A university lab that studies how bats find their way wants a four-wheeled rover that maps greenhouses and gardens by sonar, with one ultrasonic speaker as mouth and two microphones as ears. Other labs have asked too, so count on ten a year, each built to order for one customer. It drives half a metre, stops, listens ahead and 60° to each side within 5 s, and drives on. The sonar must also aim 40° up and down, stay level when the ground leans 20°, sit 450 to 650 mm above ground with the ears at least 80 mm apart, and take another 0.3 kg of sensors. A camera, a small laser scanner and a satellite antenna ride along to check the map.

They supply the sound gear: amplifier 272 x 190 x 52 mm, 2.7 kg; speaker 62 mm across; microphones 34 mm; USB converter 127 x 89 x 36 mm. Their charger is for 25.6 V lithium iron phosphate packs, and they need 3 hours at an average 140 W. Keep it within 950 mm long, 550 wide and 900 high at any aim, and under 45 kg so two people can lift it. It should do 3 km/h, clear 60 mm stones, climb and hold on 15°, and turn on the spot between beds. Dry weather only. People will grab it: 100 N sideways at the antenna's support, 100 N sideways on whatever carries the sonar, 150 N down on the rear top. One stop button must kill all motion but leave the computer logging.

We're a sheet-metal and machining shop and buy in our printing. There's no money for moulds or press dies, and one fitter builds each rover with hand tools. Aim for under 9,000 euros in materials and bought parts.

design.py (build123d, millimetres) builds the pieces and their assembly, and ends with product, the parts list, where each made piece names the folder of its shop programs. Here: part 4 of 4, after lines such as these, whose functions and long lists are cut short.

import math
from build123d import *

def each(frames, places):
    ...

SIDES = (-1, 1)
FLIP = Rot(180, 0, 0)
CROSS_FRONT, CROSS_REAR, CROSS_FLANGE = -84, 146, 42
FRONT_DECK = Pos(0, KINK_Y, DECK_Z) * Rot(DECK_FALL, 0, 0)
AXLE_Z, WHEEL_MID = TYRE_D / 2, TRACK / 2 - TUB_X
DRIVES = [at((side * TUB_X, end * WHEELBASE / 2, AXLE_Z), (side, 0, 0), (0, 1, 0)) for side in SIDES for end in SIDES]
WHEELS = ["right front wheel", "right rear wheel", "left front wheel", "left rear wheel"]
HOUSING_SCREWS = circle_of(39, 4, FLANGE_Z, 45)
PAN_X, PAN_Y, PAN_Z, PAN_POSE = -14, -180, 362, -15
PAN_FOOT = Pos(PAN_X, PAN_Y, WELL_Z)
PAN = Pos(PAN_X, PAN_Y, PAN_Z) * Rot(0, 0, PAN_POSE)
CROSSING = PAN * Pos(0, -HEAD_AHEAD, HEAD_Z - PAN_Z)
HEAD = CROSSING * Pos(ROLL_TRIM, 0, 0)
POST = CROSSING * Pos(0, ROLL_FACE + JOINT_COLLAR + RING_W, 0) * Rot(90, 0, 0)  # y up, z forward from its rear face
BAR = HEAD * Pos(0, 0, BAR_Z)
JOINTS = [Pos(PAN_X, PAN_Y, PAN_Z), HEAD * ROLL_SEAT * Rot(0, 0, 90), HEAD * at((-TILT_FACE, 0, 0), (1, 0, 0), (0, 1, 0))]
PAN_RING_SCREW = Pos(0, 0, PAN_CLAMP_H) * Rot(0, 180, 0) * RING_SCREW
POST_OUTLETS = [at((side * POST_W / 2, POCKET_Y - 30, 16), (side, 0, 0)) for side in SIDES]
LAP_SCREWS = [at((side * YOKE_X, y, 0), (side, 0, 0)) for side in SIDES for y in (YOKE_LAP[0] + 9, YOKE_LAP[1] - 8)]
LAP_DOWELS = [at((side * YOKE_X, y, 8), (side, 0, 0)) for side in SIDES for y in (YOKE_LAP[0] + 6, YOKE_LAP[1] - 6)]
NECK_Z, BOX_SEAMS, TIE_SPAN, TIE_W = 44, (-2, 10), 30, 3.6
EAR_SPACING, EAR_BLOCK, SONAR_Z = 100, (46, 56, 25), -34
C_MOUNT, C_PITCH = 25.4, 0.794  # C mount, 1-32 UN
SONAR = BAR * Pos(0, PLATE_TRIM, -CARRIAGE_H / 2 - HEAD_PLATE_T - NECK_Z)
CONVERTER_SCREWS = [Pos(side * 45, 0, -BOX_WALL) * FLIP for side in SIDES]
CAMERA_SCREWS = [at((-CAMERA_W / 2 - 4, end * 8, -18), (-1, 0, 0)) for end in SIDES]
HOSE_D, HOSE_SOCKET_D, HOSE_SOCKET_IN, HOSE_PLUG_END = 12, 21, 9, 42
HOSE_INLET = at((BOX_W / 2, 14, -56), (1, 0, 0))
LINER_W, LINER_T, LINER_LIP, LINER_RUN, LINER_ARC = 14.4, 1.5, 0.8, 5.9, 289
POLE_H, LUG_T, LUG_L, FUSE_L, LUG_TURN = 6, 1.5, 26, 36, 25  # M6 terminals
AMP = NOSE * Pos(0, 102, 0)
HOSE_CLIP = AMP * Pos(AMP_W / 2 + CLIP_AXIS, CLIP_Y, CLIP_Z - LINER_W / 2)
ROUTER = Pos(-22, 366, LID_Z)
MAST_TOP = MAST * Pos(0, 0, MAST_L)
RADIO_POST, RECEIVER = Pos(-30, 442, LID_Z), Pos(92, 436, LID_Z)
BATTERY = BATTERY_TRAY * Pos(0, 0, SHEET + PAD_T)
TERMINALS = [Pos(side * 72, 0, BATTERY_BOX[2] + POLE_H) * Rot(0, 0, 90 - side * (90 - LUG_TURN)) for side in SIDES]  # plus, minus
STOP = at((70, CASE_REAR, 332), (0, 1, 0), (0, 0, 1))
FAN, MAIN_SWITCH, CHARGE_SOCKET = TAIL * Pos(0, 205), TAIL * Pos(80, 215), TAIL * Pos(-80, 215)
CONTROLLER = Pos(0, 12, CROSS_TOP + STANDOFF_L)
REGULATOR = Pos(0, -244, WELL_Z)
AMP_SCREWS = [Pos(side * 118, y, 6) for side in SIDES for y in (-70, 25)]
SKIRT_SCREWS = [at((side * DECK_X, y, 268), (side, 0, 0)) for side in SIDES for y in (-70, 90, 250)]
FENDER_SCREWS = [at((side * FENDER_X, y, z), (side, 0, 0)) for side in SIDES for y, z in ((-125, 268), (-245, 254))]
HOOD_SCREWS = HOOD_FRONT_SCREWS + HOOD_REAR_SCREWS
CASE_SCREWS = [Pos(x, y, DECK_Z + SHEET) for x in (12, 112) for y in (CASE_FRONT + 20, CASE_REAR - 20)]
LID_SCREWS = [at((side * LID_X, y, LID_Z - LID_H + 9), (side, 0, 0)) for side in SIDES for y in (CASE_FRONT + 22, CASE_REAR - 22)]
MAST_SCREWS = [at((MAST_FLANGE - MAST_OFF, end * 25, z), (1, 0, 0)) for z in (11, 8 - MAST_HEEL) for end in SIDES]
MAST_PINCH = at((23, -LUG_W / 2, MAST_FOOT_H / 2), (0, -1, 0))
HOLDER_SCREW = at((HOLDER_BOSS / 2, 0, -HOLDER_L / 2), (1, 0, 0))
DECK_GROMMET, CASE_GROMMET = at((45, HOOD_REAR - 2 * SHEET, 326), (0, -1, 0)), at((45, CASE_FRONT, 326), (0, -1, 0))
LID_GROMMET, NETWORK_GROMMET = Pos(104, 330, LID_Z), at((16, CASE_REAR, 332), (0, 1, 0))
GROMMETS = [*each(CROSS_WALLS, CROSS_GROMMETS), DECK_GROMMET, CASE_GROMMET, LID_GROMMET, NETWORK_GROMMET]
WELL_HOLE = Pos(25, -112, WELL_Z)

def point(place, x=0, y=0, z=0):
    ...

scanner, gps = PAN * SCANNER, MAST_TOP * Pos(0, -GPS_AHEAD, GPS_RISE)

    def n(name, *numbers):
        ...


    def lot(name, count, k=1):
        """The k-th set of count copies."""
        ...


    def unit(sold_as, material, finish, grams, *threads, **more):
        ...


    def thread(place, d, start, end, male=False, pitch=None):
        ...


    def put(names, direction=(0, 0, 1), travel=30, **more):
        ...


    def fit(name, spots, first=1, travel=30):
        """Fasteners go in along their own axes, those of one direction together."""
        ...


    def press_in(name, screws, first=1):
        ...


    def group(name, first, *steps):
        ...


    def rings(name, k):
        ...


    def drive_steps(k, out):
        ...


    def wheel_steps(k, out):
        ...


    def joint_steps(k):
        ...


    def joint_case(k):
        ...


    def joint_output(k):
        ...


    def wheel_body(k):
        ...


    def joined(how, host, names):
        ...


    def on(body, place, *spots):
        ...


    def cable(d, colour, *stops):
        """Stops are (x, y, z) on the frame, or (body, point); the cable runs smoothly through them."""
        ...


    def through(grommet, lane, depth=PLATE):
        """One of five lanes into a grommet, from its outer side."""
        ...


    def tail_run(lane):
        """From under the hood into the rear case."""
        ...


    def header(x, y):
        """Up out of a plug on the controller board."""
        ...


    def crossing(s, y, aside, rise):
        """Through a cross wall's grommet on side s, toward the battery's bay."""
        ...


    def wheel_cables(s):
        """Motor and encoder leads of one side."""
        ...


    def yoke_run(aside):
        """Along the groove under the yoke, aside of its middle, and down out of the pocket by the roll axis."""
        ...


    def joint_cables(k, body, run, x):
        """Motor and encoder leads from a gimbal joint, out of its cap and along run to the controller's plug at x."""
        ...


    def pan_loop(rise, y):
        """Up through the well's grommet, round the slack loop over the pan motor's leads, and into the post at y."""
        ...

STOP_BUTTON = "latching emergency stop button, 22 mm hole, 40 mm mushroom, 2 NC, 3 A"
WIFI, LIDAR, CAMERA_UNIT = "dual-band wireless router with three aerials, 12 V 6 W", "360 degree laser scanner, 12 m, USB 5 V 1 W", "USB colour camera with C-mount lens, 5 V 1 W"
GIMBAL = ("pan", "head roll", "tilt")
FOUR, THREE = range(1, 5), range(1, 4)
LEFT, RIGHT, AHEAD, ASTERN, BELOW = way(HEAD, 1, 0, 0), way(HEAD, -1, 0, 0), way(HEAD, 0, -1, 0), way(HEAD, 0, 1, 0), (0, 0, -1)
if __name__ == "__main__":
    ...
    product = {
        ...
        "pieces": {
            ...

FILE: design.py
            "Stop button contacts": unit(STOP_BUTTON, "pa6", "grey plastic", 28),
            "Laser scanner": unit(LIDAR, "PC", "black plastic", 25),
            "Scanner window": unit(LIDAR, "PC", "#d8cdb4 plastic", 35),
            "Scanner cap": unit(LIDAR, "PC", "#f0772e plastic", 12),
            "Speaker": unit("ultrasonic ring tweeter speaker 25 mm, 4 ohm", "PA6 and steel", "black plastic", 100),
            "Microphone": unit("ultrasonic condenser microphone with 5 V preamplifier", "aluminium", "aluminium", 55),
            "Signal converter": unit("USB signal converter, 16 bit, 500 kS/s, two analogue outputs, 5 V", "ABS", "light grey plastic", 160, *[thread(screw, 3, 3, 10) for screw in CONVERTER_SCREWS]),
            "Camera": unit(CAMERA_UNIT, "aluminium", "black paint", 55, thread(Location(), C_MOUNT, 0, 4, False, C_PITCH), *[thread(screw, 3, 4, 10) for screw in CAMERA_SCREWS]),
            "Camera lens": unit(CAMERA_UNIT, "aluminium", "black paint", 130, thread(Location(), C_MOUNT, 0, 4, True, C_PITCH)),
        },
        # The fan's rotor turns, and the balance slides (post on arm, clamps on rods, carriage on tubes, head plate in carriage) move when loosened; they stand as set
        "bodies": {
            "frame": ["Tub-1"],
            **{name: wheel_body(k) for k, name in enumerate(WHEELS, 1)},
            "pan link": [*joint_output(1), *lot("Link screw", 3), *joint_case(2), *lot("Scanner screw", 2), *lot("Post screw", 6), *lot("Post bush", 2), *lot("Relay screw", 2),
                         "End stop pin-2", "End stop buffer-2", *(f"{name}-1" for name in (
                "Pan arm", "Arm stop screw", "Laser scanner", "Scanner window", "Scanner cap", "Roll post", "Post lever", "Gimbal controller", "Gimbal relay", "Post cover", "Gimbal battery"))],
            "yoke": [*joint_output(2), *joint_case(3), "Yoke bridge-1", "Tilt eye-1", "Idler eye-1", "Idler bearing outer-1", *lot("Yoke screw", 7), *lot("Cable keeper", 3),
                     *lot("Yoke dowel", 4), *n("End stop pin", 3, 4), *n("End stop buffer", 3, 4)],
            "head": [*joint_output(3), *lot("Link screw", 9)[3:], *lot("Insert", 9), *lot("Face screw", 4), *lot("Speaker screw", 3), *lot("Bracket screw", 4),
                     *(f"{name}-1" for name in ("Idler pin", "Idler bearing inner", "Carriage", "Cradle IMU", "Sensor housing", "Sensor lid", "Head plate", "Sonar box",
                                                "Sonar face", "Speaker", "Signal converter", "Camera bracket", "Camera", "Camera lens", "Cable tie",
                                                "Hose socket", "Hose socket nut", "Hose plug", "Converter plug", "Plate screw")),
                     *(copy for name in ("Tilt hub", "Cradle rod", "Rod plug", "Rod clamp", "Rod lever", "Cross tube", "Carriage lever", "Box tie", "IMU screw",
                                         "Sensor lid screw", "Head screw", "Neck insert", "Microphone", "Microphone sleeve", "Converter screw") for copy in lot(name, 2))],
            "stop button": ["Stop button head-1"],
            "switch key": ["Main switch key-1"],
        },
        "joins": [
            *joined("weld", "Tub-1", ["Nose wall-1", "Tail wall-1", "Mast doubler-1", *lot("Cross wall", 2)]),  # TIG
            *joined("weld", "Gimbal well-1", ["Nose wall-1", "Cross wall-1"]),
            *joined("press", "Tub-1", lot("Deck nut", 10) + lot("Housing nut", 16)),
            *joined("press", "Mast doubler-1", lot("Mast nut", 4)),
            *joined("press", "Nose wall-1", lot("Amplifier nut", 4)),
            *joined("press", "Gimbal well-1", lot("Foot nut", 4) + n("Unit nut", 17, 18) + n("Standoff", 5, 6)),
            *joined("press", "Main deck-1", lot("Hood nut", 7) + lot("Case nut", 4)),
            *joined("press", "Rear case-1", lot("Lid nut", 4)),
            *joined("press", "Electronics tray-1", lot("Unit nut", 16) + lot("Standoff", 4)),
            *joined("press", "Sonar box-1", lot("Insert", 6) + lot("Neck insert", 2)),
            *joined("press", "Sonar face-1", lot("Insert", 3, 3) + lot("Microphone sleeve", 2)),
            ["Filter mat-1", "Right front deck-1", "glue"], ["Filter mat-2", "Left front deck-1", "glue"], ["Battery pad-1", "Battery tray-1", "glue"],
            *(join for k in (1, 2) for join in (
                *joined("press", f"Cross wall-{k}", lot("Tray nut", 2, k)), *joined("press", f"Battery strap-{k}", lot("Strap nut", 2, k)),
                [f"Strap pad-{k}", f"Battery strap-{k}", "glue"],
                [f"Microphone-{k}", f"Microphone sleeve-{k}", "press"], *joined("glue", f"Cradle rod-{k}", [f"Tilt hub-{k}", f"Rod plug-{k}"]),
                *joined("glue", f"Rod clamp-{k}", lot("Cross tube", 2)), [f"Rod clamp-{k}", f"Cradle rod-{k}", "clamp"])),
            *(join for k in FOUR for join in (
                [f"Shaft seal-{k}", f"Axle housing-{k}", "press"], [f"Rim plug-{k}", f"Rim half-{2 * k}", "press"],
                *joined("press", f"Axle-{k}", [*lot("Axle bearing inner", 2, k), f"Hub key-{k}"]),
                [f"Bore circlip-{k}", f"Axle housing-{k}", "snap"], [f"Shaft circlip-{k}", f"Axle-{k}", "snap"])),
            *(join for k in THREE for join in (
                [f"Joint stator-{k}", f"Joint housing-{k}", "glue"], *joined("glue", f"Joint shaft-{k}", [f"Joint rotor-{k}", f"Encoder magnet-{k}"]),
                [f"Bell bush-{k}", f"End bell-{k}", "press"], [f"Cap bush-{k}", f"Joint cap-{k}", "press"],
                [f"Output bearing outer-{k}", f"Joint housing-{k}", "glue"],  # retaining compound; the rear outer ring slides against its wave washer
                *joined("glue", f"Joint shaft-{k}", [f"Output bearing inner-{k}", f"Rear bearing inner-{k}"]))),
            *(join for k, joint in enumerate((1, 2, 3, 3), 1) for join in joined("press", f"End stop pin-{k}", [f"Joint housing-{joint}", f"End stop buffer-{k}"])),
            *joined("press", "Tilt eye-1", n("Yoke dowel", 1, 2)), *joined("press", "Idler eye-1", n("Yoke dowel", 3, 4)),
            ["Converter plug-1", "Signal converter-1", "press"], *joined("tie", "Sonar box-1", lot("Box tie", 2)),
            ["Idler bearing inner-1", "Idler pin-1", "glue"], *joined("press", "Roll post-1", lot("Post bush", 2)),
            *joined("press", "Yoke bridge-1", lot("Cable keeper", 3)), *joined("press", "Battery-1", lot("Terminal boot", 2)),
            ["Socket cap-1", "Charge socket-1", "press"], ["Cable tie-1", "Cross tube-2", "tie"],
            ["Pan clamp-1", "Joint housing-1", "clamp"], ["Roll post-1", "Joint housing-2", "clamp"], ["Tilt eye-1", "Joint housing-3", "clamp"],
            ["Roll post-1", "Pan arm-1", "clamp"], ["Carriage-1", "Cross tube-1", "clamp"], ["Mast foot-1", "Mast-1", "clamp"],
        ],
        "joints": [
            *({"name": name, "type": "hinge", "on": "frame", "moves": name, "at": point(drive, z=WHEEL_MID), "axis": [1, 0, 0]} for name, drive in zip(WHEELS, DRIVES)),
            # The gimbal's ranges are its controller's limits; the end stops lie 5 to 10 degrees beyond. Slack leads cross the joints, with no slip ring
            {"name": "pan", "type": "hinge", "on": "frame", "moves": "pan link", "at": PAN.position, "axis": [0, 0, 1], "range": [-90 - PAN_POSE, 90 - PAN_POSE]},
            {"name": "head roll", "type": "hinge", "on": "pan link", "moves": "yoke", "at": JOINTS[1].position, "axis": ASTERN, "range": [-25, 25]},
            {"name": "tilt", "type": "hinge", "on": "yoke", "moves": "head", "at": HEAD.position, "axis": LEFT, "range": [-45, 45]},
            {"name": "stop button", "type": "slide", "on": "frame", "moves": "stop button", "at": STOP.position, "axis": [0, -1, 0], "range": [0, 5],
             "holds_by": ["Stop button body-1", "Stop button head-1"]},
            {"name": "main switch", "type": "hinge", "on": "frame", "moves": "switch key", "at": MAIN_SWITCH.position, "axis": [0, 1, 0], "range": [0, 90],
             "holds_by": ["Main switch-1", "Main switch key-1"]},
        ],
        # Turning 40 kg on the spot takes 6.2 N m a wheel at a friction of 0.7. A 15 degree slope asks 3.3 N m of each brake, which holds 0.3 x 49 = 14.7
        "drives": [
            *({"joint": name, "by": [f"Gearmotor-{k}", f"Gearmotor shaft-{k}"], "rated": 8, "peak": 16, "speed": 468, "brake": True} for k, name in enumerate(WHEELS, 1)),
            *({"joint": name, "by": [f"Joint stator-{k}", f"Joint rotor-{k}"], "rated": 0.42, "peak": 1.2, "speed": speed, "brake": False}
              for k, name, speed in zip(THREE, GIMBAL, (90, 30, 100))),
        ],
        "tools": [{"on": "Head plate-1", "at": point(SONAR, 0, -30, NECK_Z), "payload_kg": 0.3}],  # further sensors on the head
        "rolls": {"along": [0, -1, 0], "wheels": [[name, f"Tyre-{k}"] for k, name in enumerate(WHEELS, 1)]},
        # Rails. 25.6 V, 40 A: battery, the fuse on its plus pole, main switch, plus stud; from there 30 A through the contactor to the two motor drivers,
        # and 10 A to each converter. The charge socket, under its cap, has 7.5 A ahead of the switch, so the robot charges switched off.
        # 12 V, 10 A: right converter to the amplifier. 12 V, 10 A: left converter back to the fuse block, and from there 5 A to the computer,
        # 3 A to router and USB hub, 2 A to controller board and regulator board.
        # 5 V, 0.1 A: regulator board to the microphones. 5 V, 0.9 A a port: the hub to signal converter (0.25 A), camera (0.2 A), scanner (0.2 A),
        # microcontroller and gimbal controller. 5 V, 0.5 A a port: the computer to radio and receiver.
        # The regulator board takes its 12 V by a JST XH plug (J1) and gives its 5 V by a JST PH plug (J2), so the two leads can't be swapped.
        # 14.4 V, 13 A peak: gimbal battery through the gimbal relay to the gimbal controller.
        # Each wheel motor (4.2 A rated, limited to 8.5 A, 3 x 1 mm2) with its brake (0.3 A, 2 cores) and its encoder (8 cores) goes to the driver of its side.
        # Each gimbal motor (4.4 A rated, 13 A peak, three single PTFE wires of 0.5 mm2 in a sleeve), its encoder board (3 cores) and the cradle's inertial
        # sensor go to the gimbal controller, which takes its angles from the computer, and reports them, by USB. The fan hangs on J7 of the controller board.
        # The stop button on J2, both contacts in series, feeds the coils of the contactor (J3) and of the gimbal relay (J8): it cuts all seven drives,
        # as the main switch does. The drivers then let the brakes close.
        "cables": [
            # Battery, main switch, fuse block and charge socket
            cable(6, "red", *on("frame", BATTERY * TERMINALS[0], (FUSE_L, 0, LUG_T / 2)), (-116, 58, 245), (-119, 80, 243), (-114, 116, 236), *crossing(-1, CROSS_REAR, -0.5, 4)[::-1],
                  (-112, 176, 236), (-98, 206, 222), (-90, 231, 215)),
            cable(6, "red", (-26, 226, 282), (-33, 238, 286), (-56, 250, 284), (-96, 250, 282), (-120, 238, 266), (-122, 224, 236), (-108, 228, 218), (-92, 235, 215)),
            cable(6, "red", (-70, 231, 215), (-68, 218, 214), (-56, 204, 228), (-48, 224, 243), (-48, 264, 256), (-42, 262, 284), (-16, 245, 297), (-2, 235, 293)),
            cable(6, "black", *on("frame", BATTERY * TERMINALS[1], (LUG_L, 0, LUG_T / 2)), (112, 56, 246), (123, 96, 250), (118, 132, 276), (76, 148, 300), (28, 156, 302), (2, 168, 292)),
            cable(3, "red", (77, 261, 215), (80, 244, 218), (116, 244, 250), (110, 246, 280), (46, 247, 282), (34, 230, 280), (26, 220, 280)),
            cable(3, "black", (83, 261, 215), (86, 249, 216), (121, 250, 250), (112, 251, 284), (44, 252, 276), (33, 240, 274), (26, 234, 274)),
            # Contactor, drivers and wheel motors
            cable(6, "red", (-26, 184, 282), (-33, 182, 295), (-24, 162, 314), (-10, 130, 321), (-9, 110, 316), (-9, 98, 304)),
            *(cable(4, "red", (s * 9, 82, 304), (s * 30, 72, 312), (s * 84, 32, 310), (s * 99, 17, 298), (s * 99, 16, 283)) for s in SIDES),
            *(cable(4, "black", (s * 2, 168, 294), (s * 30, 130, 304), (s * 56, 70, 305), (s * 82, 16, 305), (s * 98, 8, 298), (s * 99, 8, 283)) for s in SIDES),
            *(lead for s in SIDES for lead in wheel_cables(s)),
            # Converters and controller board
            *(cable(3, colour, (s * 26, y, 278), (s * 40, y, 278)) for s in SIDES for colour, y in (("red", 202), ("black", 172))),
            *(cable(3.5, colour, (40, y, 272), (26, y, 272)) for colour, y in (("red", 210), ("black", 192))),
            cable(3.5, "black", *header(24, 29), (24, 56, 298), (22, 110, 286), (18, 146, 278), (18, 162, 278)),
            cable(3, "black", (22, 162, 273), (25, 148, 273), (56, 136, 274), (74, 124, 286), (78, 112, 288), (78, 101, 288)),
            cable(1.6, "red", *header(30, 29), (30, 54, 296), (30, 130, 284), (33, 176, 284), (26, 184, 282)),
            cable(2.5, "black", *header(-6, 29), (-12, 56, 296), (-30, 90, 290), (-33, 160, 271), (-33, 200, 271), (-33, 250, 271), (-28, 264, 262), (-22, 264, 235)),
            cable(3, "yellow", *header(-17, 29), (-22, 58, 302), (-28, 110, 308), (-20, 200, 322), (30, 252, 328), *tail_run(0), (56, 340, 334), (70, 370, 332), (70, 385, 332)),
            cable(2.5, "black", *header(-29, 29), (-26, 54, 293), (-12, 64, 286), (-8, 74, 284)),
            cable(3, "grey", *header(-31, -15), (-42, 2, 299), (-57, 11, 293), (-59, 12, 282)),
            cable(3, "grey", *header(31, -20), (42, -4, 299), (57, 10, 293), (59, 12, 282)),
            cable(4.5, "grey", *header(39, -8.5), (24, 16, 302), (-34, 28, 303), (-52, 56, 286), (-60, 68, 274), (-62, 78, 272)),
            # USB, from the microcontroller module's own socket to the hub
            cable(3.5, "blue", *on("frame", CONTROLLER, (0, -33, 6), (0, -44, 6)), (22, -44, 280), (48, -24, 281), (50, 40, 278), (57, 62, 277), (58, 79, 277)),
            # Computer, radios and antenna
            cable(4, "black", (22, 242, 280), (28, 256, 286), (42, 260, 316), *tail_run(1), (30, 318, 327), (-10, 322, 326)),
            cable(4, "blue", (50, 90, 277), (40, 92, 277), (40, 122, 284), (52, 166, 312), (48, 240, 321), *tail_run(2), (36, 330, 322), (10, 340, 326), (-10, 340, 326)),
            cable(3, "black", (16, 242, 280), (21, 254, 287), (36, 258, 312), *tail_run(3), (62, 318, 326), (100, 326, 364), *through(LID_GROMMET, 3)[::-1],
                  (96, 308, 422), (76, 276, 420), (44, 278, 416), (36, 294, 415), (36, 306, 415)),
            cable(4.5, "white", *on("frame", ROUTER, (-16.5, -60, 11), (-16.5, -76, 11)), (-52, 256, 406), (-98, 238, 370), (-136, 236, 324), (-146, 270, 306), (-146, 420, 314),
                  (-124, 446, 324), (-20, 452, 332), (8, 452, 332), *through(NETWORK_GROMMET, 0), (10, 400, 328), (-10, 394, 326)),
            cable(3, "black", *on("frame", RADIO_POST, (10, 0, 72), (22, 2, 56), (36, 4, 10)), (60, 450, 408), (110, 446, 408), (114, 380, 412), (108, 346, 421),
                  *through(LID_GROMMET, 1), (92, 348, 372), (24, 375, 330), (-10, 376, 326)),
            cable(3, "black", *on("frame", RECEIVER, (0, -7, 8), (0, -30, 8)), (97, 346, 421), *through(LID_GROMMET, 2), (86, 344, 368), (24, 357, 329), (-10, 358, 326)),
            cable(4, "black", *on("frame", gps, (0, 0, -14), (0, 0, -70)), (140, 186, 486), (131, 206, 462), (126, 244, 442), (124, 300, 428),
                  *through(LID_GROMMET, 0), (102, 322, 348), (62, 310, 334), *tail_run(4)[::-1], (20, 230, 316), (-44, 160, 308), (-66, 120, 276), (-68, 102, 272)),
            # Amplifier and regulator board, through the gimbal well
            *(cable(4, colour, (x, 163, 278), (x, 144, 281), (x - 12, 110, 290), (x - 30, 60, 293), (x - 30, -40, 292), (x - 4, -84, 276), (x + 16, -104 + y, 252), (0, -112 + y, 234),
                    *through(WELL_HOLE, lane)[::-1], (4, -114 + y, z + 10), (-38, -120 + y / 2, z), *[(-51.5, along, z) for along in (-140, -150, -205, -215)], (-49, -238 + y, 292), (-80, -260 + y, 291),
                    (-128, -262 + y, 290), (-146 + y, -272 + y, 284), *on("frame", AMP, (-132, 36 + 2 * y, 8)))
              for colour, x, y, z, lane in (("red", -88, 3, 280, 2), ("black", -94, -3, 274, 3))),
            cable(3, "red", (23, 162, 282), (34, 151, 282), (84, 142, 280), (104, 110, 290), (120, 60, 293), (120, -40, 292), (92, -84, 276), (72, -104, 250), (42, -108, 240), *through(WELL_HOLE, 1)[::-1],
                  (38, -114, 288), *[(51.5, y, 284) for y in (-140, -150, -200, -210)], (46, -226, 298), *on("frame", REGULATOR, (30, 12, 36), (22, 12, 36), (-6, 13, 34), (-11, 13, 20), (-11, 13, 8.6))),
            # The hose: speaker pair, line signal, the microphones' 5 V and two USB leads, which run on from its foot and end in one plug at the head
            cable(HOSE_D, "#c4c6d4", *on("head", SONAR * HOSE_INLET, (0, 0, HOSE_PLUG_END), (0, 0, HOSE_PLUG_END + 3)), (142, -262, 490), (160, -200, 436), (218, -160, 350), (246, -235, 305), (204, -354, 292),
                  *on("frame", HOSE_CLIP, (8, 0, 42), (0, 0, LINER_W), (0, 0, LINER_W / 2), (0, 0, -2))),
            *(cable(3, colour, *on("frame", HOSE_CLIP, (0, y / 8, -2), (-3, y / 2, -5), (-12, y, -4))) for colour, y in (("red", -24), ("grey", 24))),
            cable(3, "red", *on("frame", REGULATOR, (11, 13, 7.6), (12, 13, 22), (22, 12, 31.5), (30, 12, 32)), (52, -244, 296), (84, -260, 289), (130, -262, 289), *on("frame", HOSE_CLIP, (0, 3, -3))),
            cable(4, "black", (78, 79, 277), (78, 66, 280), (70, 40, 291), (70, -30, 290), (76, -84, 272), (66, -104, 244), (44, -113, 234), *through(WELL_HOLE, 0)[::-1],
                  (42, -120, 281), *[(51.5, y, 276) for y in (-140, -150, -205, -215)], (48, -244, 288), (78, -266, 290), (136, -267, 289), *on("frame", HOSE_CLIP, (-2, 4, -2))),
            cable(3.5, "black", (58, 101, 277), (58, 112, 277), (62, 124, 289), (66, 110, 300), (66, 72, 300), (66, 40, 294), (66, -30, 291), (70, -84, 272), (62, -100, 238), (40, -110, 228),
                  *on("frame", WELL_HOLE, (0, 0, -10), (0, 0, 8)), (40, -118, 286), *[(51.5, y, 280.2) for y in (-140, -150, -205, -215)], (48, -240, 293), (80, -264, 294), (138, -265, 293),
                  *on("frame", HOSE_CLIP, (2, 4, -2))),
            cable(3, "white", (78, 101, 277), (82, 118, 280), (104, 116, 284), (124, 60, 290), (124, 10, 290), (124, -40, 290), (100, -88, 274), (74, -114, 248), (42, -119, 240), *through(WELL_HOLE, 4)[::-1],
                  (36, -122, 312), (56, -170, 336), (26, -232, 332), (-14, -238, 350), *on("pan link", PAN, (-6, -50, 16), (-10, -31, 21.5))),
            # In the head: microphones; single cores from the hose's socket to speaker, line output and 5 V; the two USB tails
            *(cable(3, "black", *on("head", SONAR, (s * 50, -2, SONAR_Z), (s * 50, 3, SONAR_Z + 10), (s * 46, 3, -4), (s * 40, 10, 7), (s * 40, 21, 7))) for s in SIDES),
            *(cable(1.6, colour, *on("head", SONAR, (x, -10, -46), (x + 4, -2, z + 6), (54, 2, z), (64, 9, z), (71, 10, z))) for colour, x, z in (("red", 4, -54), ("black", -4, -57))),
            *(cable(1.6, colour, *on("head", SONAR, (x, 21, -69), (x, 10, -69), (x + 8, 3, z - 8), (56, 4, z - 4), (64, 13, z), (71, 14, z))) for colour, x, z in (("grey", 32, -60), ("red", 38, -63))),
            cable(3, "grey", *on("head", SONAR, (64, 25, -23), (62, 24, -38), (63, 20, -50), (71, 17, -55))),
            cable(3, "black", *on("head", SONAR, (60, 20, -110), (60, 32, -100), (61, 21, -89.5), (62, 6, -90), (62, -3, -82), (62, -2, -72), (62, 12, -70), (63, 20, -64), (71, 19, -59))),
            # The converter's chirp and trigger outputs, looped back to its inputs to time the echoes
            cable(5, "white", *on("head", SONAR, (6, 18, 13), (7, 14, 28), (8, 2, 34), (30, -14, 34), (96, -24, 32), (140, -26, 38), (180, 0, 66), (190, 34, 74), (150, 30, 84), (136, 26, 50),
                                  (96, 30, 36), (50, 42, 34), (16, 42, 34), (8, 30, 34), (2, 22, 28), (0, 21, 13))),
            cable(2, "orange", *on("head", SONAR, (-4, 21, 10), (-2, 16, 20), (4, 12, 31), (5, 2, 36), (30, -16, 38), (96, -26, 37), (126, -36, 58), (140, -34, 60), (134, -26, 30), (98, -20, 26),
                                   (88, 20, 30), (50, 40, 39), (16, 42, 38), (7, 31, 37), (5, 25, 35), (-2, 22, 26), (-4, 21, 13))),
            # Gimbal: its supply, the relay's coil and the computer's USB lead, then motors, encoders and sensor
            cable(2.4, "red", *on("pan link", CROSSING, (-23, 230, -127), (-36, 220, -133), (-30, 203, -137), (-15, 201, -137), (-6, 201, -140), (-4, 201, -147))),
            cable(2.4, "red", *on("pan link", CROSSING, (0, 203, -147), (-3, 200, -124), (-4, 200, -103))),
            cable(2.4, "black", *on("pan link", CROSSING, (-23, 230, -124), (-36, 220, -130), (-30, 203, -134), (-15, 201, -134), (-7, 202, -122), (-7, 202, -103))),
            cable(2.5, "black", *header(-39, 20), (-30, -6, 300), (30, -34, 298), (62, -56, 288), (64, -86, 268), (54, -96, 242), (30, -101, 238), *pan_loop(4, 199.5),
                  *on("pan link", CROSSING, (6, 197, -137), (4, 197, -147))),
            cable(3, "black", (58, 79, 288), (58, 66, 289), (54, 40, 300), (54, -20, 300), (76, -60, 290), (82, -88, 268), (62, -96, 247), (36, -101, 243), *pan_loop(8, 196.5),
                  *on("pan link", CROSSING, (4, 193, -124), (2, 196, -112), (2, 199, -103))),
            *joint_cables(0, "frame", on("frame", PAN_FOOT, (28, 0, 42), (40, 0, 34), (66, 0, 37), (110, 14, 46), (124, 66, 56), (88, 118, 72)) + on("pan link", CROSSING, (56, 208, -172), (42, 201, -141)), 4),
            *joint_cables(1, "pan link", on("pan link", CROSSING, (42, 222, -14), (36, 206, -60), (38, 198, -120)), 8.5),
            *joint_cables(2, "yoke", on("yoke", HEAD, (-172, 38, -14), (-162, 46, -21)) + yoke_run(1.6) + on("pan link", CROSSING, (-50, 192, -72), (-42, 196, -126)), -9),
            cable(3, "black", *on("head", BAR, (-3, 16, 15), (-14, 21, 20), (-27, 22, 22), (-42, 22, 22), (-58, 28, 14), (-72, 31.5, 2), (-82, 31.1, 0), (-88, 32, 0), (-100, 42, -8), (-122, 60, -42)),
                  *on("yoke", HEAD, (-130, 54, -20), (-148, 48, -27)), *yoke_run(-1.4),
                  *on("pan link", CROSSING, (-46, 197, -70), (-40, 199, -124), (-26, 198, -132.2), (-15, 198, -132.2), (-2, 195, -120), (0, 199, -103))),
        ],
        # The frame is coated between its last weld and its first grommet, and each lead is laid before the cover over it goes on; neither is a step here
        "order": [
            {"put": ["Tub-1"]}, *press_in("Deck nut", SKIRT_SCREWS + FENDER_SCREWS), *press_in("Housing nut", each(DRIVES, HOUSING_SCREWS)),
            group("doubler", "Mast doubler-1", *press_in("Mast nut", MAST_SCREWS)), put("@doubler", (-1, 0, 0)),
            *(step for k in (1, 2) for step in (group(f"wall {k}", f"Cross wall-{k}", put(lot("Tray nut", 2, k), BELOW, 190)), put(f"@wall {k}", travel=230))),
            group("nose", "Nose wall-1", *press_in("Amplifier nut", each([AMP], AMP_SCREWS))), put("@nose", (0, -1, 0), 80), put("Tail wall-1", (0, 1, 0), 80),
            group("well", "Gimbal well-1", put(lot("Foot nut", 4) + n("Unit nut", 17, 18) + n("Standoff", 5, 6), BELOW)), put("@well", travel=50),
            *fit("Grommet", GROMMETS[:4], travel=10), put("Well grommet-1", travel=10),
            *(step for k, drive in enumerate(DRIVES, 1) for step in drive_steps(k, drive)),
            put(["Fan frame-1", "Fan rotor-1"], FAN * FLIP), put(lot("Fan screw", 4), FAN), put(lot("Fan nut", 4), FAN * FLIP, 12),
            put(["Main switch-1", "Main switch key-1"], FAN * FLIP, 40), put("Main switch nut-1", FAN), put("Charge socket-1", FAN), put("Charge socket nut-1", FAN * FLIP),
            put("Battery tray-1", travel=230), put("Battery pad-1", travel=230), put("Battery-1", travel=230), put("Socket cap-1", FAN),
            *(step for k in (1, 2) for step in (group(f"strap {k}", f"Battery strap-{k}", put(lot("Strap nut", 2, k)), put(f"Strap pad-{k}", BELOW, 190)),
                                                put(f"@strap {k}", travel=230))),
            put(lot("Strap screw", 4), BELOW), put(["Terminal fuse-1", "Terminal lug-1"], travel=60), put(lot("Terminal screw", 2), travel=60), put(lot("Terminal boot", 2), travel=60),
            group("electronics", "Electronics tray-1", put(lot("Unit nut", 16) + lot("Standoff", 4), BELOW),
                  put([*lot("Motor driver", 2), *lot("DC converter", 2), "Contactor-1", "Fuse block-1", "Base IMU-1", "USB hub-1", "Controller board-1"]),
                  put(lot("Unit screw", 16) + lot("Board screw", 4))),
            put("@electronics", travel=60), put(lot("Tray screw", 4)),
            put("Regulator board-1"), put(n("Board screw", 5, 6)), put("Regulator cover-1", travel=50), put(lot("Regulator cover screw", 2)),
            group("case", "Rear case-1", *press_in("Lid nut", LID_SCREWS), put("Grommet-6", CASE_GROMMET), put("Grommet-8", NETWORK_GROMMET),
                  put(["Stop button body-1", "Stop button head-1"], STOP),
                  put("Stop button nut-1", STOP * FLIP), put("Stop button contacts-1", STOP * FLIP)),
            group("deck", "Main deck-1", *press_in("Hood nut", HOOD_SCREWS), *press_in("Case nut", CASE_SCREWS), put("Grommet-5", DECK_GROMMET),
                  put("@case", travel=80), put(lot("Case screw", 4)), put("Computer-1", travel=90), put(lot("Computer screw", 2), BELOW)),
            put("@deck", travel=90),
            *(step for k, side in enumerate(("Right", "Left"), 1) for step in (
                group(f"front deck {k}", f"{side} front deck-1", put(f"Filter mat-{k}", FRONT_DECK * FLIP)), put(f"@front deck {k}", travel=100))),
            *fit("Deck screw", SKIRT_SCREWS + FENDER_SCREWS),
            group("radios", "Rear lid-1", put("Grommet-7"), put(["Router-1", *lot("Router aerial", 3)]), put(["Radio post-1", "Remote receiver-1"]), put(lot("Radio screw", 4), BELOW), put("Telemetry radio-1")),
            put("@radios"), *fit("Lid screw", LID_SCREWS), put("Hood-1", (0, -1, 1), 60), *fit("Hood screw", HOOD_SCREWS),
            put("Amplifier-1", AMP), put(lot("Amplifier screw", 4), AMP, 60), put(["Hose clip-1", "Hose clip liner-1"], (1, 0, 0)), put("Hose clip screw-1", (1, 0, 0)),
            put("Mast foot-1", (1, 0, 0)), put(lot("Mast screw", 4), (1, 0, 0)), put("Mast-1", travel=40), put("Pinch screw-4", MAST_PINCH),
            group("antenna", "Antenna holder-1", put("GPS antenna-1"), put("Antenna nut-1", BELOW, 70)),
            put("@antenna", travel=60), put("Holder screw-1", HOLDER_SCREW, 50), put("Holder nut-1", HOLDER_SCREW * FLIP),
            *(step for k, drive in enumerate(DRIVES, 1) for step in wheel_steps(k, drive)),

            *(step for k in THREE for step in joint_steps(k)),
            group("pan drive", "Pan clamp-1", put("@joint 1", travel=60), put("Pinch screw-1", PAN_RING_SCREW)),
            put("Pan riser-1", travel=50), put("@pan drive"), put(lot("Foot screw", 4), travel=70),
            put("Pan arm-1"), put(lot("Link screw", 3, 1)), put(["Laser scanner-1", "Scanner window-1", "Scanner cap-1"]), put(lot("Scanner screw", 2), travel=40),
            group("post", "Roll post-1", *fit("Post bush", each([POST], POST_OUTLETS)),
                  put("@joint 2", AHEAD, 60), put("Pinch screw-2", LEFT), put(["Gimbal controller-1", "Gimbal relay-1"], AHEAD), put(n("Post screw", 1, 2) + lot("Relay screw", 2), AHEAD),
                  put("Post cover-1", AHEAD), put(n("Post screw", 3, 4), AHEAD), put("Gimbal battery-1", ASTERN), put(n("Post screw", 5, 6), ASTERN),
                  put("Yoke bridge-1", AHEAD), put(n("Yoke screw", 5, 6, 7), AHEAD)),

            put("@post", ASTERN, 60), put("Post lever-1", RIGHT, 45), put("Arm stop screw-1"),
            group("right rod", "Tilt eye-1", put("@joint 3", LEFT, 60), put("Pinch screw-3"), put("Tilt hub-1", LEFT), put(lot("Link screw", 3, 2), LEFT, 40), put("Cradle rod-1")),
            group("left rod", "Idler pin-1", put("Tilt hub-2", RIGHT), put(lot("Link screw", 3, 3), RIGHT, 40), put("Cradle rod-2"), put(rings("Idler", 1), LEFT), put("Idler eye-1", LEFT)),
            group("crossbar", "Carriage-1", put(lot("Cross tube", 2), LEFT, 160), put("Rod clamp-1", RIGHT), put("Rod clamp-2", LEFT), put(lot("Carriage lever", 2))),
            group("cradle", "@crossbar", put("@right rod", BELOW, 90), put("@left rod", BELOW, 90), put(lot("Rod lever", 2), AHEAD), put(lot("Rod plug", 2))),
            put("@cradle", AHEAD, 50), *fit("Yoke dowel", each([HEAD], LAP_DOWELS)), *fit("Yoke screw", each([HEAD], LAP_SCREWS)),  # then the rod levers are tightened
            group("face", "Sonar face-1", put(lot("Insert", 3, 3), AHEAD), put("Speaker-1", AHEAD, 40), put(lot("Speaker screw", 3), AHEAD),
                  put(lot("Microphone sleeve", 2), AHEAD), put(lot("Microphone", 2), AHEAD, 50)),
            group("camera", ["Camera-1", "Camera lens-1"], put("Camera bracket-1", RIGHT), put(n("Bracket screw", 3, 4), RIGHT)),
            group("converter", "Signal converter-1", put("Converter plug-1", LEFT)),
            group("sonar", "Sonar box-1", put(lot("Insert", 4), AHEAD), put(n("Insert", 5, 6), BELOW), put(lot("Neck insert", 2)),
                  put("Hose socket-1", LEFT), {"put": ["Hose socket nut-1"], "path": [RIGHT * 12, AHEAD * 60]}, {"put": lot("Box tie", 2), "in_place": "tied"},
                  put("@converter", AHEAD, 60), put(lot("Converter screw", 2), ASTERN), put("@face", AHEAD), put(lot("Face screw", 4), AHEAD),
                  put("@camera", BELOW), put(n("Bracket screw", 1, 2), BELOW), put("Head plate-1"), put(lot("Head screw", 2))),
            put("@sonar", AHEAD, 120), put("Plate screw-1", LEFT), put("Hose plug-1", LEFT),
            put("Cradle IMU-1"), put(lot("IMU screw", 2)), put("Sensor housing-1"), put("Sensor lid-1"), put(lot("Sensor lid screw", 2), travel=40),
            put(lot("Cable keeper", 3), BELOW), {"put": ["Cable tie-1"], "in_place": "tied"},
        ],
        "show": [
            {"move": {"roll": 500}, "seconds": 1.2},
            {"move": {"pan": -60 - PAN_POSE}, "seconds": 0.7},
            {"move": {"pan": 60 - PAN_POSE, "tilt": -20}, "seconds": 1.5},
            {"move": {"pan": -PAN_POSE, "tilt": 30, "head roll": 20}, "seconds": 1},
            {"move": {"tilt": 0, "head roll": -10}, "seconds": 1},
            {"move": {"roll": 1000, "head roll": 0}, "seconds": 1.2},
        ],
        "spec": {"size": [452, 816, 705], "grams": 37000, "volts": 25.6, "watts": 140, "run_hours": 3, "use": "vehicle, outdoor",
                 "loads": [{"on": "Mast-1", "newtons": 100, "way": [-1, 0, 0], "at": MAST_TOP.position},  # a hand or a branch
                           {"on": "Carriage-1", "newtons": 100, "way": LEFT, "at": BAR.position},
                           {"on": "Rear lid-1", "newtons": 150, "way": BELOW, "at": ROUTER.position}]},
    }
